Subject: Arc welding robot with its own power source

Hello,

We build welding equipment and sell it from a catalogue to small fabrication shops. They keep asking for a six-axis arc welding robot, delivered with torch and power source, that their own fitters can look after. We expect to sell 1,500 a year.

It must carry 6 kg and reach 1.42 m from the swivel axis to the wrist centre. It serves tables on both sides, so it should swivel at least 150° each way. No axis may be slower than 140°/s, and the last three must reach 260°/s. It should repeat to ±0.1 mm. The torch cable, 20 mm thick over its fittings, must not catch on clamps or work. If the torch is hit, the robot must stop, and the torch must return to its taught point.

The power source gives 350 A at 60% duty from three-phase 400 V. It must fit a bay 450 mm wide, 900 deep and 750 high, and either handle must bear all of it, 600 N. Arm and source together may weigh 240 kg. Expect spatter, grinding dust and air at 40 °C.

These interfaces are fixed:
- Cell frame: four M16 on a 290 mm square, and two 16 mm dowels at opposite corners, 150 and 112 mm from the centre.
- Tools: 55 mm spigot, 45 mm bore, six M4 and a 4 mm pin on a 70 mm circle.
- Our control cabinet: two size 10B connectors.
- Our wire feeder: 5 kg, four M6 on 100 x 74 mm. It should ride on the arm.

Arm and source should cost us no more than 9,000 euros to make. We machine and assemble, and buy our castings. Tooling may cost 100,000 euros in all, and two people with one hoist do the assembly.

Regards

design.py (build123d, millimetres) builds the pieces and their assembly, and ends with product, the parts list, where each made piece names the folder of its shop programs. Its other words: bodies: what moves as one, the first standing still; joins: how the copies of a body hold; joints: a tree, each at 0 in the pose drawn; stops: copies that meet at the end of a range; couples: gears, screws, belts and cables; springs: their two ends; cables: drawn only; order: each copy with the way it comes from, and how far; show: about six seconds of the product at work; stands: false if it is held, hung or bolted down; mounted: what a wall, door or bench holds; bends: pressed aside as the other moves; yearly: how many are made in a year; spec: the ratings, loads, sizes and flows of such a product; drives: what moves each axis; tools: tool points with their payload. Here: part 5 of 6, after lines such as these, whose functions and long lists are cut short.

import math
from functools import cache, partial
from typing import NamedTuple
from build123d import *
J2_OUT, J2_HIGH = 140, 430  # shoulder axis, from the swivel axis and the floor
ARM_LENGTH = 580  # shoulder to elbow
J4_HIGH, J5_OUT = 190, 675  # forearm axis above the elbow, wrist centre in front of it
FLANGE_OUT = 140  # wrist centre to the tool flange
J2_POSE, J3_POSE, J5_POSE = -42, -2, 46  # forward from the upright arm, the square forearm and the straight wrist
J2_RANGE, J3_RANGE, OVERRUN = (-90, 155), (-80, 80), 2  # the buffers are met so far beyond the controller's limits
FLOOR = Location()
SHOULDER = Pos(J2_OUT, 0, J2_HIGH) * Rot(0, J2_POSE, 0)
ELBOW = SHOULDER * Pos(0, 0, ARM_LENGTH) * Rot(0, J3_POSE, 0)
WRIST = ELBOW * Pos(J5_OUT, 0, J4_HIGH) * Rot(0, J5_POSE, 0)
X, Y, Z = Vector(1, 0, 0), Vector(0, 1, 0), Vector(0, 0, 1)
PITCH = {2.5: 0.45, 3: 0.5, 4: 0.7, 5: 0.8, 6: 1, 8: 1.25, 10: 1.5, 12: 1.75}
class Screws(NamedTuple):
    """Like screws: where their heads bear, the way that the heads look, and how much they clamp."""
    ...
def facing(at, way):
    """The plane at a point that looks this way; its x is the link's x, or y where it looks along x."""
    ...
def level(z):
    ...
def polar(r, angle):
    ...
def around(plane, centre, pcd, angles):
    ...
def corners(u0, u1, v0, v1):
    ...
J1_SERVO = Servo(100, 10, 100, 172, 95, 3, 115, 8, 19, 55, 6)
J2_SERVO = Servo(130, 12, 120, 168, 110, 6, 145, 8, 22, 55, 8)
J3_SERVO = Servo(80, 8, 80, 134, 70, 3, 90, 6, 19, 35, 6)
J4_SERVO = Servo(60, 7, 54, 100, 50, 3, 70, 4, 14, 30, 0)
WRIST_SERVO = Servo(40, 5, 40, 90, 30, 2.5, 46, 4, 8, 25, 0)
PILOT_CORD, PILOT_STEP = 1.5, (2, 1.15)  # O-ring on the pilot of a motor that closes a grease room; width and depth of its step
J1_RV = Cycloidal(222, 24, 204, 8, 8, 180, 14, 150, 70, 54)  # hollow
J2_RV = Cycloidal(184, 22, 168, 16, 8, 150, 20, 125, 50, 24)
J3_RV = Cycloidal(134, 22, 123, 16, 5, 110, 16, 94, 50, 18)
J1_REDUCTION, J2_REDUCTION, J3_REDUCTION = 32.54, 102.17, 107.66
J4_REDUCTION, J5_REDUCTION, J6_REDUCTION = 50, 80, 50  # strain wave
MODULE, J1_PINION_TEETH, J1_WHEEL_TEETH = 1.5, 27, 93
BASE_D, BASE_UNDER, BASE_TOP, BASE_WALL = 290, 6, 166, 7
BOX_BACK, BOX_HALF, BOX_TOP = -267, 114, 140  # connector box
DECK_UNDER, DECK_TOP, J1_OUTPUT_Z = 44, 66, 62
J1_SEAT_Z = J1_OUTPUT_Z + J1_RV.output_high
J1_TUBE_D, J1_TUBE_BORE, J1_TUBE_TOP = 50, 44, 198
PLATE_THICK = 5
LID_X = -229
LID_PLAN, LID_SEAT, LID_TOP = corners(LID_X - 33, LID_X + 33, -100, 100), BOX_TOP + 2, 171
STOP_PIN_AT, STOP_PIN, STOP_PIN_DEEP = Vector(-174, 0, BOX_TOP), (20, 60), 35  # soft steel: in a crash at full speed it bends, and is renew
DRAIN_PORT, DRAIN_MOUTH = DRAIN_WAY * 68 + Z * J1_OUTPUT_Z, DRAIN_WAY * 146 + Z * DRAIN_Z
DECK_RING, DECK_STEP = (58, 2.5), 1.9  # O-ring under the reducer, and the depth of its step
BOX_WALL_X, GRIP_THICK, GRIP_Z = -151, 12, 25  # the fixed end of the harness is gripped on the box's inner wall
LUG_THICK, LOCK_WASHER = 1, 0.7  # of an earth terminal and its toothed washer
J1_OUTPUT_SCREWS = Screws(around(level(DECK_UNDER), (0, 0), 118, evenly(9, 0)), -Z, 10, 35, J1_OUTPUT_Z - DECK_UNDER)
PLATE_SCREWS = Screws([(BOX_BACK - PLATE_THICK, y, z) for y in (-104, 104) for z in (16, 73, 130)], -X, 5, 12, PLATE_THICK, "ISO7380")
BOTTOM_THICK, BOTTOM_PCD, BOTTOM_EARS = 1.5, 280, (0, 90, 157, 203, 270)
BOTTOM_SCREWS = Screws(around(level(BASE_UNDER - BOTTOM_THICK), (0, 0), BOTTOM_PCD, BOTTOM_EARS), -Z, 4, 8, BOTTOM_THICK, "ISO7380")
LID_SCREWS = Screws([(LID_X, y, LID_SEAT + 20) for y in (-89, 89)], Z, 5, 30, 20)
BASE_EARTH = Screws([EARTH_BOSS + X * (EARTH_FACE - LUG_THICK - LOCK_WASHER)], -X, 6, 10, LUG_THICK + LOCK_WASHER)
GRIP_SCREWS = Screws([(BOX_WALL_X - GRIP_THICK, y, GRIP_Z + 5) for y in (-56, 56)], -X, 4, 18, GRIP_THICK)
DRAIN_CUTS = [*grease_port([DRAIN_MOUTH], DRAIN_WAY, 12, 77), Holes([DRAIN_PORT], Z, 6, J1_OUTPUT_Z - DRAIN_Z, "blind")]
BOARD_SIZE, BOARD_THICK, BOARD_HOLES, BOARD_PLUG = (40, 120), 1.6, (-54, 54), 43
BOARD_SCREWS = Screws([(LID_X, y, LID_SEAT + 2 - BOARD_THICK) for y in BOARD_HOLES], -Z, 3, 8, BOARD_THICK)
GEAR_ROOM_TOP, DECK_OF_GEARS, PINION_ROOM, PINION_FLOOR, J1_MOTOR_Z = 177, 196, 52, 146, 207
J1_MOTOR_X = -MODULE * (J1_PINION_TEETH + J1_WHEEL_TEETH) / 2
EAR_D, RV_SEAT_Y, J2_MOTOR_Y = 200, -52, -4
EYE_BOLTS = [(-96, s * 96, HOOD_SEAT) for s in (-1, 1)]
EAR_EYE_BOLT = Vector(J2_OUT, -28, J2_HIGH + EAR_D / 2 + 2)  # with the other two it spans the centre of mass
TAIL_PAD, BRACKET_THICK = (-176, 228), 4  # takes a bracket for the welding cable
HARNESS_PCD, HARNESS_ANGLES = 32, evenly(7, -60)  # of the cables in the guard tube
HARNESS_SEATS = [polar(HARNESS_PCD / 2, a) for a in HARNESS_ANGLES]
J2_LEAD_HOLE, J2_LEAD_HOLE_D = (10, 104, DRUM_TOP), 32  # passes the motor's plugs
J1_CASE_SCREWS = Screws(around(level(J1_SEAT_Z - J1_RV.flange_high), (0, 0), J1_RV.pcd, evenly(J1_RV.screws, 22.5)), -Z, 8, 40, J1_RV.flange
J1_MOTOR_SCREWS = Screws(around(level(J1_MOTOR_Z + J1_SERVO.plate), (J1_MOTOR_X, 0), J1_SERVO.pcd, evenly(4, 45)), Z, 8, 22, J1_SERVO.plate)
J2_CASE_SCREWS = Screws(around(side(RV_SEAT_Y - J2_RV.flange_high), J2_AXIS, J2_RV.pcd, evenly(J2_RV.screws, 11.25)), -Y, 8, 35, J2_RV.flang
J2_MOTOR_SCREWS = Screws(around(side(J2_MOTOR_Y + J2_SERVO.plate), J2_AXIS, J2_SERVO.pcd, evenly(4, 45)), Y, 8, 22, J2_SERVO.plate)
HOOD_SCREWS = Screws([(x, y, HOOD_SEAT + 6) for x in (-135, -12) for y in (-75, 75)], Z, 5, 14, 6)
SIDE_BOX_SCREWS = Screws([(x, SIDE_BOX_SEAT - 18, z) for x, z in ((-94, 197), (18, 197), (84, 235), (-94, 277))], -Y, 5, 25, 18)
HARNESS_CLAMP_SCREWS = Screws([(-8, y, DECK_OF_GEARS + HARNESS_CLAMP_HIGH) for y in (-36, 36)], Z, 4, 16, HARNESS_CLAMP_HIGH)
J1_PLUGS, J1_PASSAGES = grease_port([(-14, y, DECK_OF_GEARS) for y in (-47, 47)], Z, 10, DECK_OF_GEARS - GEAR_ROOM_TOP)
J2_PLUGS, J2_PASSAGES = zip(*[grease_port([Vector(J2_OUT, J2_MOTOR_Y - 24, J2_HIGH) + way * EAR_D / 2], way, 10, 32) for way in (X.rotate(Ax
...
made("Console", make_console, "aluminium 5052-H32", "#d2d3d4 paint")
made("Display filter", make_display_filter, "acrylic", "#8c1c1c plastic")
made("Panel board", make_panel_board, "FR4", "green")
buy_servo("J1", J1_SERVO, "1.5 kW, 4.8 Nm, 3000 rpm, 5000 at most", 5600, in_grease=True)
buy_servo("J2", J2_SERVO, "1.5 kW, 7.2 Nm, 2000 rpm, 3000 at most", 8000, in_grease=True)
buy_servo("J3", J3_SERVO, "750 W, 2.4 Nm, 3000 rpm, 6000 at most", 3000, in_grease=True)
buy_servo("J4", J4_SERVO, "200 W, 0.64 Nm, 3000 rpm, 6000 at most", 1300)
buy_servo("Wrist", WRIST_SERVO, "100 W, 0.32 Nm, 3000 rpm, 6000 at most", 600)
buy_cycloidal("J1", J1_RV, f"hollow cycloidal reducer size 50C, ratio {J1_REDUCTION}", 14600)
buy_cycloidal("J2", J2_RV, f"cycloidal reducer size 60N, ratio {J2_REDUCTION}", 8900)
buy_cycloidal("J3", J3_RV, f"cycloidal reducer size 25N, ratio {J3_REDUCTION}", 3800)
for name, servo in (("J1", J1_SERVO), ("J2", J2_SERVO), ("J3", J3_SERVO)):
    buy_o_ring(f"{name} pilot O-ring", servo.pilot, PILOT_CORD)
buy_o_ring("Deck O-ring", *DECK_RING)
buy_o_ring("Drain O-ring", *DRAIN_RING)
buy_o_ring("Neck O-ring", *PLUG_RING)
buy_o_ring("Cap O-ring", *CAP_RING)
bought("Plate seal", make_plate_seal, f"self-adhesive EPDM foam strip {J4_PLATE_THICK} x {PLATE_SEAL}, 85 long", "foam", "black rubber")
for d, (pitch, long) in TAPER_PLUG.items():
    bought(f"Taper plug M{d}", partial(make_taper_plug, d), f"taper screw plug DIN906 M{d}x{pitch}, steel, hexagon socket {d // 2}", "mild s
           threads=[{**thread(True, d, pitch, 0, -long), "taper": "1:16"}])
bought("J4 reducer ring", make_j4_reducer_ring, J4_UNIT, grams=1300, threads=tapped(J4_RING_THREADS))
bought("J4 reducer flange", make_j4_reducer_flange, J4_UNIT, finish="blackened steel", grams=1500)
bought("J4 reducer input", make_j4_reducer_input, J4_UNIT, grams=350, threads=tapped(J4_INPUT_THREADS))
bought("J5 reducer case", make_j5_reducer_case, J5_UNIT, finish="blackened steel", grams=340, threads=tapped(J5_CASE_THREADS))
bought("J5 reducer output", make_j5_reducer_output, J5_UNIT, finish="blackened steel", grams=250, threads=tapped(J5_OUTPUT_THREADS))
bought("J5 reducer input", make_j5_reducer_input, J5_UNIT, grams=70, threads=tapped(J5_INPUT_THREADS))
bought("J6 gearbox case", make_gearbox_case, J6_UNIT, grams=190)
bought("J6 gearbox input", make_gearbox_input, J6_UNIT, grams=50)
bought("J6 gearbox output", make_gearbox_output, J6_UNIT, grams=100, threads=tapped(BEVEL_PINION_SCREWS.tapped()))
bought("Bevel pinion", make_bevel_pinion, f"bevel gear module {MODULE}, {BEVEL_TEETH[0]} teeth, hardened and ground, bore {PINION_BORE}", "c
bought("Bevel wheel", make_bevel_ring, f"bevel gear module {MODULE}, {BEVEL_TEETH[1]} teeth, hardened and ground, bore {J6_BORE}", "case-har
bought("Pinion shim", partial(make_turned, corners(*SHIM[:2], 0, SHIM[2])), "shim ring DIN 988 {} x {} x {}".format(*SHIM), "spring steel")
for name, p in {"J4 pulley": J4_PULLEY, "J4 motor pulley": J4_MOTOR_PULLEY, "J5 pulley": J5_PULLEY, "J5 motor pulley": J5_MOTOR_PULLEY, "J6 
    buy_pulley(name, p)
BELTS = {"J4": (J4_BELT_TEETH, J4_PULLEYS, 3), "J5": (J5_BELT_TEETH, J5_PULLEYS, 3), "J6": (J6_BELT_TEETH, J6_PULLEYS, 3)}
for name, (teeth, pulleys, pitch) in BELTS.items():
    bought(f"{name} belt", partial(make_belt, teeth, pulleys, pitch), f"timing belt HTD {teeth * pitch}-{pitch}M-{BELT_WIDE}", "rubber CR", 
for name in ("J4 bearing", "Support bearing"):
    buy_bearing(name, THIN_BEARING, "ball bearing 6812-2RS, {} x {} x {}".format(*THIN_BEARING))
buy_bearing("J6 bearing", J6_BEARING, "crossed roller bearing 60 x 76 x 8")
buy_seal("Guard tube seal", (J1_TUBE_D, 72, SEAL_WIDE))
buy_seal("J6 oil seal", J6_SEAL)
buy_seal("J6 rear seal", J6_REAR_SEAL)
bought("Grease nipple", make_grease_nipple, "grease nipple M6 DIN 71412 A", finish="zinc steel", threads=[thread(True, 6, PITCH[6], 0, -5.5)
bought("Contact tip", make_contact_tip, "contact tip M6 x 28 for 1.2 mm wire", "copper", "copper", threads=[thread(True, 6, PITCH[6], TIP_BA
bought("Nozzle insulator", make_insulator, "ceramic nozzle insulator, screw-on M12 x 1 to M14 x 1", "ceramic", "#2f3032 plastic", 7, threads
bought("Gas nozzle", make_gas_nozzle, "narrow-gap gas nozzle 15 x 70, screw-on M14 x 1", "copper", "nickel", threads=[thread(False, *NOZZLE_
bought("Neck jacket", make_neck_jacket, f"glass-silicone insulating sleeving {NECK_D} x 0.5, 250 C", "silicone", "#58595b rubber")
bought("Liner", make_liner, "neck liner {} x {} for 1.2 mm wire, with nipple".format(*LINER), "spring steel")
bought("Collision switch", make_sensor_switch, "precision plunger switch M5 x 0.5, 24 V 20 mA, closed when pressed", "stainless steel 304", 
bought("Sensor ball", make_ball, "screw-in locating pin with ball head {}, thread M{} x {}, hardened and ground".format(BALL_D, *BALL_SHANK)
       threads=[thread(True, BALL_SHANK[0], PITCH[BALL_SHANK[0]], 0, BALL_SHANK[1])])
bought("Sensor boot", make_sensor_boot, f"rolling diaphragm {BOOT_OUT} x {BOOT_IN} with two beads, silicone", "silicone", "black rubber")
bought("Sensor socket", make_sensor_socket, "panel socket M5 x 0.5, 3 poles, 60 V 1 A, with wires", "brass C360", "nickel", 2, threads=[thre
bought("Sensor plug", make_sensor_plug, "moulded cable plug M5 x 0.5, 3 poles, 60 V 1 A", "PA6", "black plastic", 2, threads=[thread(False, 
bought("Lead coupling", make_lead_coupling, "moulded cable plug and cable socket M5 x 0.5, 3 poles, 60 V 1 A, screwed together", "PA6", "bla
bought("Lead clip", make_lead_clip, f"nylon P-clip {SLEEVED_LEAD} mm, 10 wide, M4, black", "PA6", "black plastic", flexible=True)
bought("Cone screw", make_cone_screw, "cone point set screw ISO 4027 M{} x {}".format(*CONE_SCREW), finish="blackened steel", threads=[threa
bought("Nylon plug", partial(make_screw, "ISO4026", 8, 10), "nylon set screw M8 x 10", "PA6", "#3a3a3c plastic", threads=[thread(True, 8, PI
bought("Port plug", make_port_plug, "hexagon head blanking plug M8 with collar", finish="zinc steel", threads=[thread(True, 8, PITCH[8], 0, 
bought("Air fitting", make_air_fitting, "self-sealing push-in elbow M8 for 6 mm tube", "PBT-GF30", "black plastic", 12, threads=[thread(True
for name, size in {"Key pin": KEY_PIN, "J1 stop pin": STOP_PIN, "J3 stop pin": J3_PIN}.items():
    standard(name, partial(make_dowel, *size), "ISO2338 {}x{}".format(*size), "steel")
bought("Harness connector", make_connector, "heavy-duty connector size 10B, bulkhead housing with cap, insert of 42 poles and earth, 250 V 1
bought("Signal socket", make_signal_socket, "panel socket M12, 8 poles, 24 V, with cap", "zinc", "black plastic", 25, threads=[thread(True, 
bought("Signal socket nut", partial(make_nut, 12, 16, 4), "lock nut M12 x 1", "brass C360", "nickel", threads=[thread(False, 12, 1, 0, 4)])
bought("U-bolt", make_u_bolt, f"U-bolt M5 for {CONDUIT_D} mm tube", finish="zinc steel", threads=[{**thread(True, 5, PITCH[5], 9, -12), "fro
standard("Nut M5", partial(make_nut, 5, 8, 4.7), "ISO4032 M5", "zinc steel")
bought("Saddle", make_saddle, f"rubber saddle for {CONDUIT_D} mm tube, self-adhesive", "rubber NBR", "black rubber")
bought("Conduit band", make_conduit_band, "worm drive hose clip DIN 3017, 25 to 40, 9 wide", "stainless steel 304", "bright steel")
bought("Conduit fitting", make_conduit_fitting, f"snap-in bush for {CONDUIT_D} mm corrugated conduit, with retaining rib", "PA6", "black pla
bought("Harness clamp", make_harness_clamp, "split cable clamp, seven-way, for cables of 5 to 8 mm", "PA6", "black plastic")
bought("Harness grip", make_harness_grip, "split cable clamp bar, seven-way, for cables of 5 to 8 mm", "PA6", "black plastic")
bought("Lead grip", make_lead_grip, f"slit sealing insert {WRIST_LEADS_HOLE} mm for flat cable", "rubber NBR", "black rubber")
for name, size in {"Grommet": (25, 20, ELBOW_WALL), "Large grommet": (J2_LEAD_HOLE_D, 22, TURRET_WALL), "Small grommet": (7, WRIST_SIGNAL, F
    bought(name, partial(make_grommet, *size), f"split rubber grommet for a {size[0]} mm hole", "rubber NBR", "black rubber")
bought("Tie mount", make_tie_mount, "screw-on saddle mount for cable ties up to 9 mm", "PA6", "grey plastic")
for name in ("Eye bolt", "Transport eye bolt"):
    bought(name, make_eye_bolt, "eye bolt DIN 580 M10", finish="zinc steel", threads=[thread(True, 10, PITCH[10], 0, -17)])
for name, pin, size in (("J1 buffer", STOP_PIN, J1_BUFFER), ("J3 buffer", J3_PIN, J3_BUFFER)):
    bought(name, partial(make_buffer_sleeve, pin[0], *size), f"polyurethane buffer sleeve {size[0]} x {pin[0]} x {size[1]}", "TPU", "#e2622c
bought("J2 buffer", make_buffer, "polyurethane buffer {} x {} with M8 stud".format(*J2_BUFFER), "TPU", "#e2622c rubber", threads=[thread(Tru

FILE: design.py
standard("Standoff", partial(make_turned, corners(3, STANDOFF[0], 0, STANDOFF[1])), f"STANDOFF M3x{STANDOFF[1]}", "zinc steel")
bought("Dark key", make_key, "snap-in push switch 19 mm, 24 V", "ABS", "#2e2f31 plastic", 6)
bought("Pale key", make_key, "snap-in push switch 19 mm, 24 V, grey", "ABS", "#bfc0c2 plastic", 6)
ENCODER = "rotary encoder with detents and knurled shaft, 5 V"
bought("Encoder", make_encoder, ENCODER, "zinc", "zinc steel", 10, threads=[thread(True, ENCODER_BUSH, 0.75, 6, -CONSOLE_THICK)])
bought("Encoder nut", partial(make_nut, ENCODER_BUSH, 12, 2.5), "panel nut M9 x 0.75", finish="zinc steel", threads=[thread(False, ENCODER_BUSH, 0.75, 0, 2.5)])
bought("Encoder shaft", make_encoder_shaft, ENCODER, "zinc", "zinc steel", 4)
bought("Knob", make_knob, "push-on control knob 48 mm for a knurled 6 mm shaft", "ABS", "#b9babc paint", 25)
bought("Feeder socket", make_feeder_socket, "circular panel socket 28 mm, 7 poles, 48 V 10 A, with cap", "zinc", "chrome", 110)
bought("Robot socket", make_feeder_socket, "circular panel socket 28 mm, 12 poles, 48 V 5 A, with cap", "zinc", "chrome", 110)
bought("Welding socket", make_welding_socket, "welding cable socket 50-70, 400 A, 13 mm pin", "PA6", "black plastic", 160, threads=[thread(True, SOCKET_THREAD, 1.5, 0, -26)])
bought("Socket nut", partial(make_nut, SOCKET_THREAD, 36, 6), "lock nut M30 x 1.5", "PA6", "black plastic", threads=[thread(False, SOCKET_THREAD, 1.5, 0, 6)])
bought("Socket cap", make_socket_cap, "dust cap for a 13 mm welding socket", "PP", "#e3d63a plastic")
bought("Edge trim", make_edge_trim, "rubber edge trim for 2 mm sheet, 600 long", "rubber EPDM", "black rubber")
bought("Foot", make_foot, "rubber foot 38 x 25", "rubber NR", "black rubber")
standard("Clinch nut", make_clinch_nut, "CLINCH M6", "zinc steel")
bought("Earth terminal", make_ring_terminal, "ring terminal M6, 6 mm2", "copper", "tin")
bought("Lock washer", partial(make_turned, corners(6.4, 11, 0, LOCK_WASHER)), "toothed lock washer DIN 6798 A 6.4", "spring steel", "zinc steel")
bought("Toothed washer", partial(make_turned, corners(4.3, 8, 0, TOOTHED_WASHER)), "toothed lock washer DIN 6798 A 4.3", "spring steel", "zinc steel")
bought("Mains gland", make_gland, "cable gland M25 x 1.5, cable 9 to 17 mm", "PA6", "black plastic", threads=[thread(True, GLAND_THREAD, 1.5, 0, -12)])
bought("Gland nut", partial(make_nut, GLAND_THREAD, 32, 6), "lock nut M25 x 1.5", "PA6", "black plastic", threads=[thread(False, GLAND_THREAD, 1.5, 0, 6)])
bought("Fan", make_fan, "axial fan 200 x 60, 400 V 65 W", "aluminium A380", BLACK, 1900, threads=tapped(FAN_THREADS, FAN_EARTH))
bought("Breaker", make_breaker, "three-pole circuit breaker switch 400 V 40 A", "bakelite", "grey plastic", 450, threads=tapped(BREAKER_THREADS))
bought("Transformer", partial(make_wound_unit, TRANSFORMER, 112, TRANSFORMER_HIGH, TRANSFORMER_EARTH), "inverter transformer 20 kHz, 540 V to 70 V, 350 A, with thermal switch", "copper", "copper", 6500,
       threads=tapped(TRANSFORMER.threads(), TRANSFORMER_EARTH))
bought("Choke", partial(make_wound_unit, CHOKE, 100, 160), "output choke 30 uH 350 A with thermal switch", "copper", "copper", 5500, threads=tapped(CHOKE.threads()))
bought("Heat sink", make_heat_sink, "finned heat sink 280 x 220 x 100", "aluminium 6063-T6", "aluminium", threads=tapped(HEAT_SINK.threads(), MODULE_THREADS, SINK_EARTH))
bought("Rectifier", make_power_module, "three-phase rectifier module 1600 V 100 A", "PBT-GF30", "black plastic", 180)
bought("IGBT module", make_power_module, "IGBT half-bridge module 1200 V 100 A with thermistor", "PBT-GF30", "white plastic", 180)
bought("Diode module", make_power_module, "fast diode module 400 V 300 A", "PBT-GF30", "black plastic", 180)
bought("Capacitor bank", make_capacitor_bank, "DC link film capacitor bank 800 V 200 uF with 47 k discharge resistor", "PP", "grey plastic", 1500, threads=tapped(CAPACITORS.threads()))
bought("Current sensor", make_current_sensor, "Hall current transducer 500 A, 100 kHz, 15 V", "PBT-GF30", "blue plastic", 120, threads=tapped(CURRENT_SENSOR.threads()))
bought("Thermostat", make_thermostat, "bimetal thermostat 85 C, normally closed, 24 V, with M6 stud", "brass C360", "brass", 12, threads=[thread(True, 6, PITCH[6], 0, -6)])
bought("Control unit", partial(make_boxed_unit, CONTROL, 40), "inverter control and gate drive unit with current and voltage loops, CAN bus, 2 A fuses and isolated power supply 400 V to 24 V and 5 V, 40 W",
       "PC V0", "grey plastic", 700, threads=tapped(CONTROL.threads()))
for name, high, sold_as, material, finish, grams in (
        ("Mains filter", 80, "three-phase mains filter 480 V 36 A with 460 V varistors", "aluminium 5052-H32", "aluminium", 1200),
        ("Precharge unit", 60, "three-phase inrush limiter 400 V 40 A: 22 ohm PTC resistors and a bypass contactor with 24 V 3 W coil", "PC V0", "grey plastic", 450),
        ("Feeder supply", 60, "enclosed power supply 400 V to 24 V 10 A, 240 W, fused", "aluminium 5052-H32", "aluminium", 1000),
        ("Feeder driver", 40, "wire feed motor driver 24 V 8 A with brake and 1 A gas valve output", "PC V0", "grey plastic", 250)):
    bought(name, partial(make_boxed_unit, SHELF_UNITS[name], high), sold_as, material, finish, grams, threads=tapped(SHELF_UNITS[name].threads()))


# ---------------------------------------------------------------- bodies and order of assembly
# The arm's covers, lids and boxes, the support arm, the connector plate and the J4 motor plate are bedded on their milled seats in liquid silicone gasket
def put(copies, way, travel):
    return {"put": copies, "from": listed(way), "travel": travel}


class Link(NamedTuple):
    """A body, and the frame that its pieces are drawn in."""

    body: str
    frame: Location

    def way(self, v):
        return Vector(self.point(v)) - self.frame.position

    def point(self, p):
        return listed((self.frame * Pos(Vector(p))).position)

    def place(self, name, *planes):
        known = PLACES.setdefault(name, [])
        copies = [f"{name}-{len(known) + k + 1}" for k in range(len(planes) or 1)]
        known += [self.frame * plane.location for plane in planes or [Plane.XY]]
        BODIES.setdefault(self.body, []).extend(copies)
        return copies

    def put(self, name, way, travel, *planes, join=None, how="press"):
        copies = self.place(name, *planes)
        JOINS.extend([copy, join, how] for copy in copies if join)
        return put(copies, self.way(way), travel)

    def screws(self, s, travel=0, painted=False):
        """The machine screws of the arm go in with thread locker, but for the earth screw, which stays dry."""
        size = f"{s.size}x{s.length}" if s.head == "TAPPING" else f"M{s.size}x{s.length}"
        kind = {"ISO4762": "Cap screw", "ISO7380": "Button screw", "ISO4026": "Set screw", "TAPPING": "Tapping screw"}[s.head]
        finish = ORANGE if painted else "zinc steel" if s.head == "TAPPING" else "blackened steel"
        name = standard(f"Painted {kind.lower()} {size}" if painted else f"{kind} {size}", partial(make_screw, s.head, s.size, s.length), f"{s.head} {size}", finish)
        return self.put(name, s.way, travel or s.length + 30, *[facing(p, s.way) for p in s.points])

    def plugs(self, points, way, size, length=10, travel=0):
        return self.screws(Screws(points, way, size, length, 0, "ISO4026"), travel)

    def taper_plugs(self, port, travel=40):
        """They get sealing paste, and are tightened into their tapers."""
        return self.put(f"Taper plug M{port.d}", port.way, travel, *[facing(p, port.way) for p in port.points])

    def earth(self, s, barrel_way):
        """A ring terminal on a toothed washer that bites into bare metal, under a screw of their own."""
        seat = Plane(s.moved(-s.grip)[0], x_dir=barrel_way, z_dir=s.way)
        return [self.put("Lock washer", s.way, 20, seat), self.put("Earth terminal", s.way, 20, seat.offset(LOCK_WASHER)), self.screws(s)]

    def dowel(self, pin, into):
        size, foot = f"{pin.d}x{pin.length}", pin.at - pin.way * pin.length / 2
        if pin.relieved is None:
            return self.put(standard(f"Dowel {size}", partial(make_dowel, pin.d, pin.length), f"ISO2338 {size}", "steel"), pin.way, 20, facing(foot, pin.way), join=into)
        bought(f"Diamond pin {size}", partial(make_diamond_pin, pin.d, pin.length), f"straight locating pin {pin.d} x {pin.length}, shank m6, diamond head g6, ground")
        return self.put(f"Diamond pin {size}", pin.way, 20, Plane(foot, x_dir=pin.relieved, z_dir=pin.way), join=into)

    def stop(self, axis, at, way, deep, into):
        """A stop pin in its sleeve."""
        return [self.put(f"{axis} stop pin", way, 60, facing(at - way * deep, way), join=into), self.put(f"{axis} buffer", way, 40, facing(at, way), join=f"{axis} stop pin-1")]

    def on(self, plane, body=None, turn=0):
        """The frame of a piece that lies on this plane."""
        return Link(body or self.body, self.frame * plane.location * Rot(0, 0, turn))

    def group(self, name, way, travel, *steps):
        return [{"group": name, "steps": in_order(*steps)}, put([f"@{name}"], self.way(way), travel)]


def in_order(*steps):
    return [one for step in steps for one in (step if isinstance(step, list) else [step])]


def bearing(name, plane, inner, outer):
    return inner.place(f"{name} inner ring", plane) + outer.place(f"{name} outer ring", plane)


def motor(name, case, rotor):
    return put(case.place(f"{name} motor") + rotor.place(f"{name} motor rotor"), case.way(-Z), 100)


def cycloidal(name, rv, case, output, *built_in):
    return [put([*case.place(f"{name} reducer case"), *output.place(f"{name} reducer output"), *built_in], case.way(Z), 100),
            case.put(f"{name} oil seal", Z, 40, level(rv.output_high - 5 - SEAL_WIDE), join=f"{name} reducer case-1"), case.put(f"{name} O-ring", -Z, 60, level(-6.3))]


def mesh_turns(belt, lying, *seats):
    """How far each of a belt's two pulleys is turned on its seat, for its grooves to take the teeth."""
    _, pulleys, pitch = belt
    r1, r2 = (n * pitch / (2 * math.pi) for n in pulleys)
    a = math.asin((r1 - r2) / belt_centres(*belt))
    run = belt_centres(*belt) * math.cos(a)
    grooves = [a - math.pi / 2 - (pitch / 2 - 2 * run - r2 * (math.pi - 2 * a)) / r1, math.pi / 2 - a - (pitch / 2 - run) / r2]
    own = [lying.to_local_coords(lying.origin + seat.x_dir) for seat in seats]
    return [(math.degrees(g - math.atan2(x.Y, x.X)) + 180 / n) % (360 / n) - 180 / n for g, x, n in zip(grooves, own, pulleys)]


def wound(name, link, lying):
    return {"put": link.place(name, lying), "in_place": "wound"}  # an endless belt is slipped over its pulleys and tightened by sliding the motor's plate


def pilot_ring(name, flange):
    return flange.put(f"{name} pilot O-ring", -Z, 100, level(PILOT_STEP[1] / 2))


BASE, TURRET, ARM, ELBOW_LINK = Link("base", FLOOR), Link("turret", FLOOR), Link("lower arm", SHOULDER), Link("elbow", ELBOW)
FOREARM, WRIST_LINK, FLANGE, TORCH = Link("forearm", ELBOW), Link("wrist", WRIST), Link("flange", WRIST).on(ROLL_AT), Link("torch", WRIST).on(ROLL_AT)
CASE = Link("base", SOURCE)


def swivel_steps():
    spun, seat, plate = Link("J1 input", FLOOR), facing((J1_MOTOR_X, 0, J1_MOTOR_Z), -Z), BASE.on(PLATE_AT)
    rotor, board = TURRET.on(seat, "J1 rotor"), facing((LID_X, 0, LID_SEAT + 2), -Z)
    pinion = rotor.on(facing((0, 0, J1_MOTOR_Z - J1_WHEEL_Z + 2), -Z))
    return in_order(
        BASE.put("Base", Z, 50), BASE.stop("J1", STOP_PIN_AT, Z, STOP_PIN_DEEP, "Base-1"), BASE.put("Deck O-ring", Z, 120, level(J1_OUTPUT_Z - DECK_STEP / 2)),
        BASE.put("Drain O-ring", Z, 120, facing(DRAIN_PORT - Z * PILOT_STEP[1] / 2, Z)), BASE.taper_plugs(DRAIN_CUTS[0]),
        BASE.group("battery lid", Z, 60, BASE.put("Battery lid", Z, 40), BASE.put("Battery board", -Z, 30, board), BASE.screws(BOARD_SCREWS)), BASE.screws(LID_SCREWS),
        BASE.group("turret", Z, 250,
                   TURRET.put("Turret", Z, 50), TURRET.put("Guard tube seal", -Z, 80, level(GEAR_ROOM_TOP), join="Turret-1"),
                   TURRET.group("J1 reducer", -Z, 120, cycloidal("J1", J1_RV, TURRET.on(J1_RV_AT), BASE.on(J1_RV_AT), *spun.on(J1_RV_AT).place("J1 reducer input")),
                                spun.put("Centre gear", Z, 40, level(J1_WHEEL_Z)), spun.screws(J1_WHEEL_SCREWS)),
                   TURRET.screws(J1_CASE_SCREWS, 100)),
        BASE.screws(J1_OUTPUT_SCREWS, 100), BASE.put("J1 guard tube", -Z, 220, level(DECK_UNDER), join="Base-1"), TURRET.taper_plugs(J1_PLUGS, 120),
        {"put": TURRET.place("Harness clamp", level(DECK_OF_GEARS)), "path": [[0, 0, 30], [-70, 0, 0], [0, 0, 90]]}, TURRET.screws(HARNESS_CLAMP_SCREWS, 110),
        BASE.put("Bottom cover", -Z, 30, level(BASE_UNDER - BOTTOM_THICK)), BASE.screws(BOTTOM_SCREWS),
        BASE.earth(BASE_EARTH, -Y), {"put": BASE.place("Harness grip"), "path": [[0, 0, 30], [-130, 0, 0]]}, BASE.screws(GRIP_SCREWS, 130), pilot_ring("J1", TURRET.on(seat)),
        TURRET.group("J1 motor", Z, 250, motor("J1", TURRET.on(seat), rotor), pinion.put("J1 pinion", -Z, 60), pinion.plugs([(0, J1_SERVO.shaft / 2 + 8, PINION_SCREW_Z)], Y, 6, 8)),
        TURRET.screws(J1_MOTOR_SCREWS, 220), TURRET.put("Large grommet", Z, 40, facing(J2_LEAD_HOLE, Z), join="Turret-1", how="snap"),
        plate.group("connector plate", Z, 60, plate.put("Connector plate", Z, 40), plate.put("Signal socket", Z, 40, facing((*SIGNAL_SOCKET, PLATE_THICK), Z)), plate.put("Signal socket nut", -Z, 30, facing(SIGNAL_SOCKET, -Z))),
        BASE.screws(PLATE_SCREWS), plate.put("Harness connector", Z, 60, *[facing((u, v, PLATE_THICK), Z) for u, v in CONNECTORS]), plate.screws(CONNECTOR_SCREWS),
        plate.put("Cable bracket", Z, 40, facing((*PLATE_BRACKET, PLATE_THICK), Z)), plate.screws(PLATE_BRACKET_SCREWS))


def pitch_drive_steps(name, rv, housing, output, at, output_at, turn, case_screws, motor_screws):
    """Shoulder and elbow: the reducer on one side of a housing's wall, and on the other its motor, with the input gear bolted to the shaft."""
    behind = RV_INPUTS[rv][1]
    rotor = housing.on(at, f"{name} rotor", turn)
    return in_order(housing.group(f"{name} reducer", -Y, 100, cycloidal(name, rv, housing.on(at), output.on(output_at))), housing.screws(case_screws, 80, painted=True),
                    pilot_ring(name, housing.on(at.offset(-behind))),
                    housing.group(f"{name} motor", Y, 120, motor(name, housing.on(at.offset(-behind), turn=turn), rotor.on(level(-behind))), rotor.put(f"{name} reducer input", Z, 60), rotor.screws(DRAW_BOLTS[rv])),
                    housing.screws(motor_screws, 200))


def shoulder_steps():
    clamps = [ARM.on(facing((0, ARM_OUT, z), -Y)) for z in CLAMP_PLATES]
    return in_order(
        pitch_drive_steps("J2", J2_RV, TURRET, ARM, J2_RV_AT, J2_OUTPUT_AT, 180, J2_CASE_SCREWS, J2_MOTOR_SCREWS), *map(TURRET.taper_plugs, J2_PLUGS),
        *[TURRET.put("J2 buffer", seat.z_dir, 30, seat) for seat in J2_BUFFER_SEATS], TURRET.put("Transport eye bolt", Z, 40, Plane(EAR_EYE_BOLT, x_dir=polar(1, -40), z_dir=Z)),
        TURRET.put("Tail bracket", -Y, 40, Plane(sum(TAIL_SCREWS.moved(-BRACKET_THICK), Vector()) / 2, x_dir=-X, z_dir=-Y)), TURRET.screws(TAIL_SCREWS, painted=True),
        TURRET.put("Hood", Z, 130), TURRET.screws(HOOD_SCREWS, 120, painted=True), TURRET.put("Eye bolt", Z, 60, *[facing(p, Z) for p in EYE_BOLTS]),
        TURRET.put("Side box", -Y, 80), TURRET.screws(SIDE_BOX_SCREWS, 90), TURRET.put("Conduit fitting", MOUTH_WAY, 30, facing(SIDE_BOX_MOUTH, MOUTH_WAY), join="Side box-1", how="snap"),
        TURRET.put("Cable bracket", -Y, 40, Plane(sum(BRACKET_SCREWS.moved(-BRACKET_THICK), Vector()) / 2, x_dir=-X, z_dir=-Y)), TURRET.screws(BRACKET_SCREWS),
        ARM.put("Lower arm", -Y, 150), *[ARM.screws(s, 70, painted=True) for s in J2_OUTPUT_SCREWS], ARM.stop("J3", J3_PIN_AT, Y, J3_PIN_DEEP, "Lower arm-1"),
        *[c.group(f"conduit clamp {k}", Z, 80, c.put("U-bolt", -Z, 30, level(CLAMP_THICK)), c.put("Nut M5", Z, 20, *[Plane((s * U_BOLT_HALF, 0, 0), Y, -Z) for s in (-1, 1)]), c.put("Clamp plate", Z, 20),
                  c.put("Nut M5", Z, 20, *[facing((s * U_BOLT_HALF, 0, CLAMP_THICK), Z) for s in (-1, 1)]), c.put("Saddle", Y, 50, join=f"Clamp plate-{k}", how="glue"),
                  c.put("Tie mount", Z, 20, level(CLAMP_THICK)), c.screws(TIE_MOUNT_SCREW))
          for k, c in enumerate(clamps, 1)], ARM.screws(CLAMP_SCREWS), ARM.put("Conduit band", -Y, 60, conduit_band_seat()))


def elbow_steps():
    return in_order(
        ELBOW_LINK.group("elbow", Y, 150, ELBOW_LINK.put("Elbow housing", Y, 50),
                         pitch_drive_steps("J3", J3_RV, ELBOW_LINK, ARM, J3_RV_AT, J3_OUTPUT_AT, 0, J3_CASE_SCREWS, J3_MOTOR_SCREWS), *map(ELBOW_LINK.taper_plugs, J3_PLUGS)),
        *[ARM.screws(s, 70, painted=True) for s in J3_OUTPUT_SCREWS], ELBOW_LINK.put("Grommet", Y, 40, facing(J3_LEAD_HOLE, Y), join="Elbow housing-1", how="snap"))

def roll_steps():
    lying, seat = J4_DRIVE.offset(J4_BELT_X - J4_BACK), Plane((J4_BELT_X, 0, J4_HIGH), x_dir=KEY_WAY, z_dir=X)
    flange = Plane(J4_MOTOR - X * J4_PLATE_THICK, x_dir=J4_DRIVE.x_dir, z_dir=X)
    turns, spun = mesh_turns(BELTS["J4"], lying, seat, flange), Link("J4 input", ELBOW)
    big, rotor, bearing_at = spun.on(seat, turn=turns[0]), ELBOW_LINK.on(flange, "J4 rotor", turns[1]), facing((J4_BEARING_X, 0, J4_HIGH), X)
    small = rotor.on(level(J4_BELT_X - J4_BACK + J4_PLATE_THICK))
    JOINS.append(["J4 bearing inner ring-1", "J4 hollow shaft-1", "press"])
    return in_order(
        FOREARM.group("forearm", X, 180, FOREARM.put("Forearm", X, 50), FOREARM.put("J4 lead sleeve", -X, 60, J4_SHAFT_AT, join="Forearm-1"), FOREARM.put("J4 guard tube", -X, 220, J4_SHAFT_AT),
                      FOREARM.plugs([Vector(TUBE_LOCK.points[0]) + Y * TUBE_FIT / 2], Y, TUBE_LOCK.d),
                      FOREARM.put("Small grommet", X, 20, facing(SWITCH_LEAD_HOLE, X), join="Forearm-1", how="snap"),
                      put(ELBOW_LINK.place("J4 reducer ring", J4_UNIT_AT) + FOREARM.place("J4 reducer flange", J4_UNIT_AT) + spun.place("J4 reducer input", J4_UNIT_AT), FOREARM.way(-X), 180),
                      FOREARM.screws(J4_OUTPUT_SCREWS, 150), spun.put("J4 hollow shaft", -X, 120, J4_SHAFT_AT), spun.screws(J4_SHAFT_SCREWS, 100)),
        ELBOW_LINK.screws(J4_CASE_SCREWS, 130), put(bearing("J4 bearing", bearing_at, spun, ELBOW_LINK), FOREARM.way(-X), 80),
        big.put("J4 pulley", -Z, 60), big.plugs([(J4_PULLEY.bore / 2 + 6, 0, J4_PULLEY.set_screw)], X, 4, 6, 60), ELBOW_LINK.taper_plugs(PULLEY_KEY_HOLE),
        FOREARM.put("Lead bush", -X, 50, J4_SHAFT_AT, join="J4 lead sleeve-1"), ELBOW_LINK.put("Lead grip", -X, 60, LEAD_GRIP_AT, join="Elbow housing-1"),
        ELBOW_LINK.group("J4 motor", -X, 60, ELBOW_LINK.put("J4 motor plate", -X, 20, J4_PLATE_AT), motor("J4", ELBOW_LINK.on(flange), rotor), ELBOW_LINK.screws(J4_MOTOR_SCREWS, 120),
                         small.put("J4 motor pulley", Z, 40), small.plugs([(J4_SERVO.shaft / 2 + 5.5, 0, J4_MOTOR_PULLEY.set_screw)], X, 4, 6),
                         ELBOW_LINK.put("Plate seal", -J4_DRIVE.x_dir, 20, J4_PLATE_AT.shift_origin(J4_DRIVE.origin), join="J4 motor plate-1", how="glue")),
        wound("J4 belt", ELBOW_LINK, lying), ELBOW_LINK.screws(J4_PLATE_SCREWS), ELBOW_LINK.put("J4 cover", -X, 50, J4_COVER_AT), ELBOW_LINK.screws(J4_COVER_SCREWS),
        *[ELBOW_LINK.dowel(pin, "Elbow housing-1") for pin in POINTER_DOWELS], ELBOW_LINK.put("J4 pointer", Z, 30, level(RIB_TOP)), ELBOW_LINK.screws(POINTER_SCREWS, painted=True),
        ELBOW_LINK.put("Elbow box", -Y, 60), ELBOW_LINK.screws(ELBOW_BOX_SCREWS, 60),
        ELBOW_LINK.put("Air fitting", -Y, 40, Plane(BOX_PORTS.points[0], x_dir=Z, z_dir=-Y)), ELBOW_LINK.put("Port plug", -Y, 40, facing(BOX_PORTS.points[1], -Y)),
        ELBOW_LINK.put("Conduit fitting", -Y, 30, facing(ELBOW_BOX_MOUTH, -Y), join="Elbow box-1", how="snap"))


def pitch_steps():
    flange = Plane(J5_MOTOR, x_dir=-X, z_dir=-Y)
    lying = Plane(J5_PULLEY_AT.origin, x_dir=J5_MOTOR - J5_CENTRE - Y * WEB_Y, z_dir=-Y)
    turns, about = mesh_turns(BELTS["J5"], lying, J5_PULLEY_AT, flange), facing(J5_CENTRE, -Y).location
    spun, rotor = Link("J5 input", ELBOW * about * Rot(0, 0, turns[0]) * about.inverse()), FOREARM.on(flange, "J5 rotor", turns[1])
    small, clips = rotor.on(level(WEB_Y - J5_BELT_Y)), [Plane(p, x_dir=Z, z_dir=Y) for p in FORK_CLIPS]
    return in_order(
        put(FOREARM.place("J5 reducer case", J5_UNIT_AT) + WRIST_LINK.place("J5 reducer output", J5_OUTPUT_AT) + spun.place("J5 reducer input", J5_UNIT_AT), FOREARM.way(Y), 120), FOREARM.screws(J5_CASE_SCREWS),
        spun.put("J5 pulley", -Y, 40, J5_PULLEY_AT), spun.screws(J5_PULLEY_SCREWS),
        WRIST_LINK.group("wrist", Y, 120, WRIST_LINK.put("Wrist body", Y, 20), WRIST_LINK.put("J6 guard tube", X, 120, ROLL_AT, join="Wrist body-1"),
                         WRIST_LINK.put("Grease nipple", -Y, 20, facing(GREASE_INLET.points[0], -Y)), WRIST_LINK.taper_plugs(GREASE_OUTLET)),
        WRIST_LINK.screws(J5_OUTPUT_SCREWS, 130),
        FOREARM.group("lead coupling", Y, 30, FOREARM.put("Lead coupling", Y, 20, facing(COUPLING_AT, X)), FOREARM.put("Lead clip", X, 30, clips[0], join="Lead coupling-1", how="clamp")),
        FOREARM.put("Lead clip", Y, 30, clips[1]), FOREARM.screws(CLIP_SCREWS),
        FOREARM.group("J5 motor", -Y, 150, FOREARM.put("Wrist motor plate", -Y, 20, facing(J5_MOTOR, -Y)), motor("Wrist", FOREARM.on(flange), rotor), FOREARM.screws(J5_MOTOR_SCREWS, 110),
                      small.put("J5 motor pulley", Z, 40), small.plugs([(WRIST_SERVO.shaft / 2 + 5.5, 0, J5_MOTOR_PULLEY.set_screw)], X, 4, 6)),
        wound("J5 belt", FOREARM, lying), FOREARM.screws(MOTOR_PLATE_SCREWS, 60), FOREARM.put("Belt cover", -Y, 60), FOREARM.screws(COVER_SCREWS, 60))


def flange_steps():
    flange, axis = Plane(J6_MOTOR, x_dir=-X, z_dir=Y), facing(J5_CENTRE, Y)
    lying = Plane(J5_CENTRE + Y * J6_BELT_Y, x_dir=J6_MOTOR - J5_CENTRE - Y * J6_MOTOR.Y, z_dir=Y)
    turns = mesh_turns(BELTS["J6"], lying, axis, flange)
    trunnion, output = WRIST_LINK.on(PITCH_AT), WRIST_LINK.on(PITCH_AT, "J6 gearbox", 180 / BEVEL_TEETH[0])
    shaft, rotor = FOREARM.on(axis, "J6 shaft", turns[0]), FOREARM.on(flange, "J6 rotor", turns[1])
    JOINS.append(["Support bearing inner ring-1", "Trunnion-1", "press"])
    return in_order(
        trunnion.group("trunnion", Z, 60, trunnion.put("Trunnion", Z, 20), put(trunnion.place("J6 gearbox case") + shaft.place("J6 gearbox input") + output.place("J6 gearbox output"), trunnion.way(Z), 40),
                       trunnion.screws(GEARBOX_SCREWS), output.put("Pinion shim", -Z, 20, level(PINION_BACK)), output.put("Bevel pinion", -Z, 20), output.screws(BEVEL_PINION_SCREWS)),
        WRIST_LINK.screws(TRUNNION_SCREWS), put(bearing("Support bearing", PITCH_AT.offset(SUPPORT_BEARING_Y), WRIST_LINK, Link("forearm", WRIST)), FOREARM.way(Y), 40),
        FOREARM.group("support arm", Y, 120, FOREARM.put("J6 motor plate", Y, 20, J6_PLATE_AT), motor("Wrist", FOREARM.on(flange), rotor), FOREARM.screws(J6_MOTOR_SCREWS, 110),
                      FOREARM.put("Support arm", Y, 50), FOREARM.screws(J6_PLATE_SCREWS)),
        FOREARM.screws(SUPPORT_SCREWS),
        *[step for p in (shaft.on(level(J6_BELT_Y)), rotor.on(level(J6_BELT_Y - J6_MOTOR.Y))) for step in (p.put("J6 pulley", Z, 30), p.plugs([(J6_PULLEY.bore / 2 + 5.5, 0, 0)], X, 4, 6))],
        wound("J6 belt", FOREARM, lying), FOREARM.put("J6 belt cover", Y, 40), FOREARM.screws(J6_COVER_SCREWS),
        FLANGE.group("tool flange", Z, 130, FLANGE.put("Tool flange", Z, 20), FLANGE.dowel(WHEEL_DOWEL, "Tool flange-1"),
                     FLANGE.group("bearing cap", -Z, 120, WRIST_LINK.put("J6 bearing cap", X, 20, ROLL_AT), WRIST_LINK.put("J6 oil seal", X, 20, ROLL_AT.offset(WRIST_FRONT + 3), join="J6 bearing cap-1"),
                                  WRIST_LINK.put("Cap O-ring", -X, 20, ROLL_AT.offset(CAP_GROOVE[1] + CAP_GROOVE[2] / 2))),
                     put(bearing("J6 bearing", level(J6_BEARING_X), FLANGE, WRIST_LINK.on(ROLL_AT)), FLANGE.way(-Z), 100), FLANGE.put("J6 spacer", -Z, 90), FLANGE.put("Bevel wheel", -Z, 40),
                     FLANGE.screws(BEVEL_WHEEL_SCREWS), FLANGE.put("J6 rear seal", -Z, 20, level(REAR_SEAL_X), join="Bevel wheel-1")),
        WRIST_LINK.screws(J6_CAP_SCREWS))


def torch_steps():
    tip, balls = TORCH.on(facing(NECK_END, NECK_WAY)), around(level(BALL_Z), (0, 0), BALL_PCD, BALL_ANGLES)
    socket = Plane(SENSOR_SOCKET.points[0], x_dir=polar(1, SOCKET_ANGLE + 90), z_dir=-Z)
    cone_top = DOVETAIL[1][0] / 2 + CONE_SCREW[2] / 2 + CONE_SCREW[1]  # its point bears on the dovetail's flank
    return in_order(
        FLANGE.group("adapter", Z, 40, FLANGE.put("Torch adapter", Z, 20), *[FLANGE.dowel(pin, "Torch adapter-1") for pin in (FLANGE_DOWEL, SENSOR_DOWEL)]), Link("flange", WRIST).screws(TOOL_SCREWS),
        FLANGE.group("sensor", Z, 40, FLANGE.put("Sensor housing", Z, 20), FLANGE.put("Sensor ball", -Z, 60, *[facing(p, Z) for p in balls]),
                     TORCH.group("sensor plate", -Z, 70, TORCH.put("Sensor plate", Z, 20), TORCH.put("Collision switch", -Z, 20, *[facing(p, Z) for p in SWITCH_THREADS.points])),
                     FLANGE.put("Sensor boot", Z, 30, join="Sensor housing-1", how="snap"), TORCH.put("Sensor cup", Z, 30), TORCH.screws(CUP_SCREWS, 60), TORCH.dowel(HOLDER_DOWEL, "Sensor cup-1"),
                     FLANGE.put("Sensor spring", -Z, 50, level(SPRING_SEAT)), FLANGE.put("Sensor base", -Z, 30), FLANGE.screws(SENSOR_SCREWS),
                     FLANGE.put("Sensor socket", -Z, 20, socket), FLANGE.put("Sensor plug", -Z, 20, socket.offset(3))),
        *[FLANGE.put("Cone screw", way, 30, facing(way * cone_top + Z * CONE_Z, way)) for way in CONE_WAYS],
        TORCH.group("holder", Z, 50, TORCH.put("Torch body", Z, 20), TORCH.put("Key pin", Y, 20, facing(KEY_PIN_AT, Y), join="Torch body-1"), TORCH.put("Torch holder", Z, 50, join="Torch body-1", how="glue")),
        TORCH.screws(HOLDER_SCREWS, 70),
        TORCH.group("neck", Z, 110, TORCH.put("Torch neck", Z, 20), TORCH.put("Neck plug", -Z, 20, join="Torch neck-1", how="solder"), TORCH.put("Neck O-ring", -Z, 20, level(PLUG_GROOVE[1] + PLUG_GROOVE[2] / 2)),
                    {"put": TORCH.place("Neck jacket"), "in_place": "threaded"}, {"put": TORCH.place("Neck tube"), "along": "Neck jacket-1"}, {"put": TORCH.place("Liner"), "in_place": "threaded"}),
        TORCH.plugs([(0, -PLUG_FLAT[0] - 6, z) for z in NECK_SCREW_Z], -Y, 6, 6), TORCH.put("Nylon plug", -Y, 20, *[facing((0, -24.5, z), -Y) for z in NECK_SCREW_Z]),
        tip.put("Tip holder", Z, 70), tip.put("Nozzle insulator", Z, 80), tip.put("Contact tip", Z, 30), tip.put("Gas nozzle", Z, 90))


def source_steps():
    def panel(name, sheet, way, nuts=(), *more):
        first = CASE.put(name, way, 60, sheet.plane)
        clinch = [CASE.put("Clinch nut", -s.way, 20, *[facing(p, -s.way) for p in s.moved(-s.grip - CHASSIS)], join=f"{name}-1") for s in nuts]  # the sheet flows into their knurls
        return CASE.group(name.lower(), way, 100, first, clinch, *more) if nuts else first

    def units(name, unit):
        return [CASE.put(name, Z, 250, *[Plane(p, x_dir=X * (1 - 2 * k), z_dir=Z) for k, p in enumerate(unit.places)]), CASE.screws(unit.screws(), 16)]

    def earthing(s, travel=0):
        return [CASE.put("Toothed washer", s.way, 10, *[facing(p, s.way) for p in s.moved(-TOOTHED_WASHER)]), CASE.screws(s, travel)]

    def rear(at, behind=0):
        return facing((at[0], CASE_DEEP - behind, at[1]), -Y if behind else Y)

    def front(at, behind=0):
        return facing((at[0], STRIP_Y + behind, at[1]), Y if behind else -Y)

    modules = [(name, CASE.on(Plane(Vector(x + s * SINK_SIZE[0] / 2, y + v, z + MODULE_Z), x_dir=Y, z_dir=X * s)), s) for (x, y, z), s, names in
               zip(HEAT_SINK.places, (1, -1), (("IGBT module", "IGBT module", "Rectifier"), ("Diode module", None, "Diode module"))) for name, v in zip(names, MODULE_Y) if name]
    console = CASE.on(CONSOLE_AT.offset(CONSOLE_THICK))
    knob = console.on(facing((*KNOB_AT, 0), Z), "knob")
    return in_order(
        panel("Floor tray", FLOOR_TRAY, Z, [FOOT_SCREWS, FLOOR_BOND], CASE.earth(*BONDS["floor"])), CASE.put("Foot", -Z, 30, *[facing(p, Z) for p in FEET]), CASE.screws(FOOT_SCREWS),
        units("Transformer", TRANSFORMER), units("Choke", CHOKE), units("Current sensor", CURRENT_SENSOR), units("Heat sink", HEAT_SINK),
        *[CASE.earth(*BONDS[name]) for name in ("left sink", "right sink", "transformer")],
        *[step for name, m, _ in modules for step in (m.put(name, Z, 80), m.screws(MODULE_SCREWS))], CASE.put("Thermostat", -X, 30, facing(THERMOSTAT_AT, -X)),
        panel("Front panel", FRONT_PANEL, -Y, HANDLE_SCREWS[:1]), earthing(FLOOR_SCREWS[0], 16),
        panel("Shelf", SHELF, Y, [EARTH_SCREW, SHELF_BOND], CASE.earth(EARTH_SCREW, X), CASE.earth(*BONDS["shelf"]),
              CASE.put("Edge trim", Z, 20, *[SHELF.plane.shift_origin(SHELF.plane.from_local_coords(at)) for at in CABLE_WINDOWS], join="Shelf-1", how="snap"), *[units(*unit) for unit in SHELF_UNITS.items()]),
        earthing(SHELF_SCREWS[0]),
        panel("Rear panel", REAR_PANEL, Y, [HANDLE_SCREWS[1], REAR_BOND], CASE.earth(*BONDS["rear"]), CASE.group("fan", -Y, 80, CASE.put("Fan", -Y, 80, FAN_AT), CASE.earth(*BONDS["fan"])), CASE.screws(FAN_SCREWS),
              CASE.put("Robot socket", Y, 60, rear(ROBOT_AT)), CASE.screws(ROBOT_SCREWS), CASE.put("Breaker", -Y, 80, rear(BREAKER_AT, CHASSIS)), CASE.screws(BREAKER_SCREWS),
              CASE.put("Mains gland", Y, 40, rear(GLAND_AT)), CASE.put("Gland nut", -Y, 40, rear(GLAND_AT, CHASSIS)), CASE.put("Welding socket", Y, 60, rear(WELD_AT)), CASE.put("Socket nut", -Y, 60, rear(WELD_AT, CHASSIS))),
        earthing(FLOOR_SCREWS[1], 16), earthing(SHELF_SCREWS[1]),
        *[step for s, name in ((1, "Right side panel"), (-1, "Left side panel")) for step in (CASE.put(name, X * s, 30, side_panel(s).plane), CASE.screws(PANEL_SCREWS[s]), *earthing(SILL_SCREWS[s]), *earthing(WAIST_SCREWS[s]))],
        panel("Case lid", CASE_LID, Z), *map(earthing, TOP_SCREWS.values()), CASE.put("Handle", Z, 60, *[facing((0, y, CASE_TOP), Z) for y in END_SCREW_Y]), *[CASE.screws(s, 100) for s in HANDLE_SCREWS],
        CASE.group("bezel", -Y, 60, CASE.put("Bezel", -Y, 20), CASE.put("Feeder socket", -Y, 60, front(SIGNAL_AT)), CASE.screws(SIGNAL_SCREWS), CASE.put("Welding socket", -Y, 80, front(WELD_AT)),
                   CASE.put("Socket nut", Y, 60, front(WELD_AT, SHELL)), CASE.put("Socket cap", -Y, 40, front(WELD_AT), join="Welding socket-2"),
                   console.group("console", Z, 80, console.put("Console", Z, 20, level(-CONSOLE_THICK), join="Bezel-1", how="glue"),
                                 console.put("Standoff", Z, 20, *[facing((*p, 0), -Z) for p in STANDOFFS], join="Console-1"),
                                 console.put("Display filter", Z, 20, *[facing((*p, 0), Z) for p in DISPLAYS], join="Console-1", how="glue"),
                                 console.put("Panel board", -Z, 30, level(-STANDOFF[1] - BOARD_THICK)), console.screws(PANEL_BOARD_SCREWS),
                                 *[console.put(name, Z, 30, *[facing((*p, 0), Z) for p in keys], join="Console-1", how="snap") for name, keys in (("Dark key", DARK_KEYS), ("Pale key", PALE_KEYS))],
                                 put(console.place("Encoder", facing((*KNOB_AT, 0), Z)) + knob.place("Encoder shaft"), console.way(-Z), 40), console.put("Encoder nut", Z, 30, facing((*KNOB_AT, 0), Z)),
                                 knob.put("Knob", Z, 30, join="Encoder shaft-1"))),
        CASE.screws(BEZEL_SCREWS, 70))


ORDER = in_order(swivel_steps(), shoulder_steps(), elbow_steps(), roll_steps(), pitch_steps(), flange_steps(), torch_steps(), source_steps())

@cache
def shape(name):
    return MAKERS[name]()


def copies(name):
    return [at * shape(name) for at in PLACES[name]]


# ---------------------------------------------------------------- motion
def hinge(name, on, moves, at, axis, limits=None):
    return {"name": name, "type": "hinge", "on": on.body, "moves": moves, "at": on.point(at), "axis": listed(on.way(axis)), **({"range": limits} if limits else {})}


JOINTS = [
    hinge("J1", BASE, "turret", (0, 0, J1_SEAT_Z), Z, [-170, 170]),
    hinge("J2", TURRET, "lower arm", (J2_OUT, RV_SEAT_Y, J2_HIGH), Y, [limit - J2_POSE for limit in J2_RANGE]),
    hinge("J3", ARM, "elbow", (0, RV_SEAT_Y, ARM_LENGTH), Y, [limit - J3_POSE for limit in J3_RANGE]),
    hinge("J4", ELBOW_LINK, "forearm", (BAND_X, 0, J4_HIGH), X, [-150, 150]),
    hinge("J5", FOREARM, "wrist", J5_CENTRE, Y, [-105 - J5_POSE, 130 - J5_POSE]),
    hinge("J6", WRIST_LINK, "flange", (FLANGE_OUT, 0, 0), X, [-220, 220]),
    hinge("J1 input", TURRET, "J1 input", (0, 0, J1_WHEEL_Z), Z),
    hinge("J1 rotor", TURRET, "J1 rotor", (J1_MOTOR_X, 0, J1_MOTOR_Z), Z),
    hinge("J2 rotor", TURRET, "J2 rotor", (J2_OUT, J2_MOTOR_Y, J2_HIGH), Y),
    hinge("J3 rotor", ELBOW_LINK, "J3 rotor", (0, J3_MOTOR_Y, 0), Y),
    hinge("J4 input", ELBOW_LINK, "J4 input", (J4_STEP, 0, J4_HIGH), X),
    hinge("J4 rotor", ELBOW_LINK, "J4 rotor", J4_MOTOR, X),
    hinge("J5 input", FOREARM, "J5 input", J5_CENTRE + Y * J5_SEAT_Y, Y),
    hinge("J5 rotor", FOREARM, "J5 rotor", J5_MOTOR, Y),
    hinge("J6 gearbox", WRIST_LINK, "J6 gearbox", (0, GEARBOX_FACE, 0), Y),
    hinge("J6 shaft", WRIST_LINK, "J6 shaft", (0, GEARBOX_BACK, 0), Y),
    hinge("J6 rotor", FOREARM, "J6 rotor", J6_MOTOR, Y),
    {**hinge("collision", FLANGE, "torch", (0, -BALL_PCD / 4, BALL_Z), Z, {"slide": [-SENSOR_STROKE, 0], "turn": [0, SENSOR_TILT]}), "type": "turn-slide", "about": listed(FLANGE.way(-X))},
    {**hinge("knob", CASE.on(CONSOLE_AT), "knob", (*KNOB_AT, 0), Z), "holds_by": ["Encoder-1", "Encoder shaft-1"]},
]
COUPLES = [
    {"follows": "J1 input", "drive": "J1", "ratio": -J1_REDUCTION, "between": ["J1 reducer input-1", "J1 reducer output-1"], "unit": True},
    {"follows": "J1 rotor", "drive": "J1 input", "ratio": -J1_WHEEL_TEETH / J1_PINION_TEETH, "between": ["J1 pinion-1", "Centre gear-1"]},
    {"follows": "J2 rotor", "drive": "J2", "ratio": J2_REDUCTION, "between": ["J2 reducer input-1", "J2 reducer output-1"], "unit": True},
    {"follows": "J3 rotor", "drive": "J3", "ratio": -J3_REDUCTION, "between": ["J3 reducer input-1", "J3 reducer output-1"], "unit": True},
    {"follows": "J4 input", "drive": "J4", "ratio": -J4_REDUCTION, "between": ["J4 reducer input-1", "J4 reducer flange-1"], "unit": True},
    {"follows": "J4 rotor", "drive": "J4 input", "between": ["J4 motor pulley-1", "J4 pulley-1"], "belt": "J4 belt-1"},
    {"follows": "J5 input", "drive": "J5", "ratio": -J5_REDUCTION, "between": ["J5 reducer input-1", "J5 reducer output-1"], "unit": True},
    {"follows": "J5 rotor", "drive": "J5 input", "between": ["J5 motor pulley-1", "J5 pulley-1"], "belt": "J5 belt-1"},
    {"follows": "J6 gearbox", "drive": "J6", "ratio": -BEVEL_TEETH[1] / BEVEL_TEETH[0], "between": ["Bevel pinion-1", "Bevel wheel-1"]},
    {"follows": "J6 shaft", "drive": "J6 gearbox", "ratio": -J6_REDUCTION, "between": ["J6 gearbox input-1", "J6 gearbox output-1"], "unit": True},
    {"follows": "J6 rotor", "drive": "J6 shaft", "between": ["J6 pulley-2", "J6 pulley-1"], "belt": "J6 belt-1"},  # J5 carries the gearbox round, so that the J6 motor follows it one to one
]


def drive(joint, name, copy, rated, peak, speed, **more):
    return {"joint": joint, "by": [f"{name} motor-{copy}", f"{name} motor rotor-{copy}"], "rated": rated, "peak": peak, "speed": speed, "brake": True, **more}


# The motor's torque through its gearing at 80 %, or what the reducer bears where that is less.
# At these speeds the motors turn 4840, 2720, 5310, 4670, 5230 and 5850 rpm.
DRIVES = [drive("J1", "J1", 1, 430, 1220, 259), drive("J2", "J2", 1, 585, 1500, 160), drive("J3", "J3", 1, 205, 610, 296),
          drive("J4", "J4", 1, 48, 144, 294), drive("J5", "Wrist", 1, 22, 43, 294), drive("J6", "Wrist", 2, 5, 16, 427, **{"with": "J5"})]


# ---------------------------------------------------------------- cables
def run(link, *points):
    return [(link, Vector(p)) for p in points]


def cable(d, *runs, finish="black rubber", bend=3.3):
    """Straight lengths from corner to corner, with a bend of so many diameters at each."""
    bodies, path = zip(*[(link.body, Vector(link.point(p))) for one in runs for link, p in one])
    ways = [(b - a).normalized() for a, b in zip(path, path[1:])]
    through = [(bodies[0], path[0], ways[0])]
    for body, corner, before, after in zip(bodies[1:], path[1:], ways, ways[1:]):
        lead = bend * d * math.tan(math.radians(before.get_angle(after)) / 2)
        for at, way in [(corner - before * lead, before), (corner + after * lead, after)] if lead > 0.5 else [(corner, after)]:
            through += [(body, at, way)] * ((at - through[-1][1]).dot(way) > 0.5)
    return {"d": d, "finish": finish, "through": [[body, [round(v, 1) for v in at], listed(way)] for body, at, way in [*through, (bodies[-1], path[-1], ways[-1])]]}


INSERT_X = BOX_BACK - PLATE_THICK + INSERT_DEEP

# Between grip and clamp each cable is free for 1.0 to 1.2 m, greased and untied, to take the swivel's twist. The cables go round under the deck side by side and sink
# by one layer, to pass under their own way in. One after the other they then swing out to the wall, sink to the bottom cover, curl in and rise into the guard tube
LOOP_RADIUS = 8 * POWER  # of the tightest bends that move
OUTER_LANE, LANE_PITCH = 117, 9
LOOP_Z = BASE_UNDER + POWER / 2 + 0.05
LANE_SINK, WALL_SINK = (30, 120), 40  # the angles round the swivel between which all sink together, and the angle over which each sinks at the wall


def traced(curve, start, end):
    """Places and directions along a curve of an angle, 20 degrees apart at most, without its start."""
    steps = math.ceil(abs(end - start) / 20)
    step = (end - start) / steps
    return [(curve(a), (curve(a) - curve(a - step / 1000)).normalized()) for a in (start + step * (n + 1) for n in range(steps))]


def slack_loop(k):
    """From the grip into the guard tube; the cable leaves its lane at the angle of its seat, and meets the wall half a turn on."""
    r, lane, leaves, seat = LOOP_RADIUS, OUTER_LANE - k * LANE_PITCH, HARNESS_ANGLES[k], Vector(HARNESS_SEATS[k])
    joins, wall = math.degrees(math.asin((r - GRIP_SEATS[k]) / (lane + r))) - 180, leaves + 180
    first, reach = Vector(polar(lane + r, joins)), math.hypot(r, r) + r - HARNESS_PCD / 2
    sunk = lambda a, start, end: (1 - math.cos(math.pi * min(max((a - start) / (end - start), 0), 1))) / 2
    height = lambda a: GRIP_Z - (GRIP_Z - LOOP_Z) * (sunk(a, *LANE_SINK) + sunk(a, wall - WALL_SINK, wall)) / 2
    arc = lambda off_axis, radius: lambda a: Vector(polar(off_axis, wall)) + Vector(*polar(radius, a), height(a))
    way_in = lambda a: first + Vector(*polar(r, a), GRIP_Z)
    loop = [(way_in(90), X), *traced(way_in, 90, joins + 180), *traced(arc(0, lane), joins, leaves),
            *traced(arc((reach - lane) / 2, (reach + lane) / 2), leaves, wall), *traced(arc(reach - r, r), wall, wall + 135)]
    inward = Vector(polar(1, wall + 225))
    upturn = Plane(seat - inward * r + Z * (LOOP_Z + r), x_dir=inward, z_dir=inward.cross(Z))
    loop += traced(lambda a: upturn.from_local_coords(polar(r, a)), -90, 0)
    return [[BASE.body, [round(v, 2) for v in at], listed(way)] for at, way in loop]


def swivel_cable(k, connector, u, z, high, *onward):
    """From a connector through the grip, round a slack loop, up the guard tube and on through the turret; k is the cable's place in the grip and the clamp."""
    d, u, y, seat = HARNESS_SIZES[k], CONNECTORS[connector][0] + u, GRIP_SEATS[k], HARNESS_SEATS[k]
    below = cable(d, run(BASE, (INSERT_X, u, z), (-226, u, z), (-192, y, GRIP_Z), (BOX_WALL_X - GRIP_THICK / 2, y, GRIP_Z)), bend=4)
    above = cable(d, run(TURRET, (*seat, J1_TUBE_TOP), (*seat, high), *onward), bend=4)
    return {**below, "through": below["through"] + slack_loop(k) + above["through"]}


def into_the_conduit(aside):
    return [SIDE_BOX_MOUTH + Y * aside - MOUTH_WAY * back for back in (45, CONDUIT_DEEP)]


def plug(s, k, out=0):
    """The middle of a motor's plug, in the motor's frame."""
    at, _, high = servo_plugs(s)[k]
    return Vector(s.body / 2 + high + out, 0, -at)


J1_PLUG_X, J1_PLUG_Z = J1_MOTOR_X + plug(J1_SERVO, 0).X, [J1_MOTOR_Z - plug(J1_SERVO, k).Z for k in (0, 1)]
J2_PLUG_X, J2_PLUG_Y = J2_OUT - plug(J2_SERVO, 0).X, [J2_MOTOR_Y - plug(J2_SERVO, k).Z for k in (0, 1)]
J3_PLUGS_AT = [Vector(plug(J3_SERVO, k).X, J3_MOTOR_Y - plug(J3_SERVO, k).Z, 0) for k in (0, 1)]
J4_PLUGS_AT = [J4_MOTOR + J4_DRIVE.x_dir * plug(J4_SERVO, k, -3).X + X * (plug(J4_SERVO, k).Z - J4_PLATE_THICK) for k in (0, 1)]
J5_PLUGS_AT, J6_PLUGS_AT = ([at - X * plug(WRIST_SERVO, k).X - way * plug(WRIST_SERVO, k).Z for k in (0, 1)] for at, way in ((J5_MOTOR, Y), (J6_MOTOR, -Y)))
EARTH_BARREL = BASE_EARTH.moved(3 - LUG_THICK)[0] - Y * 24
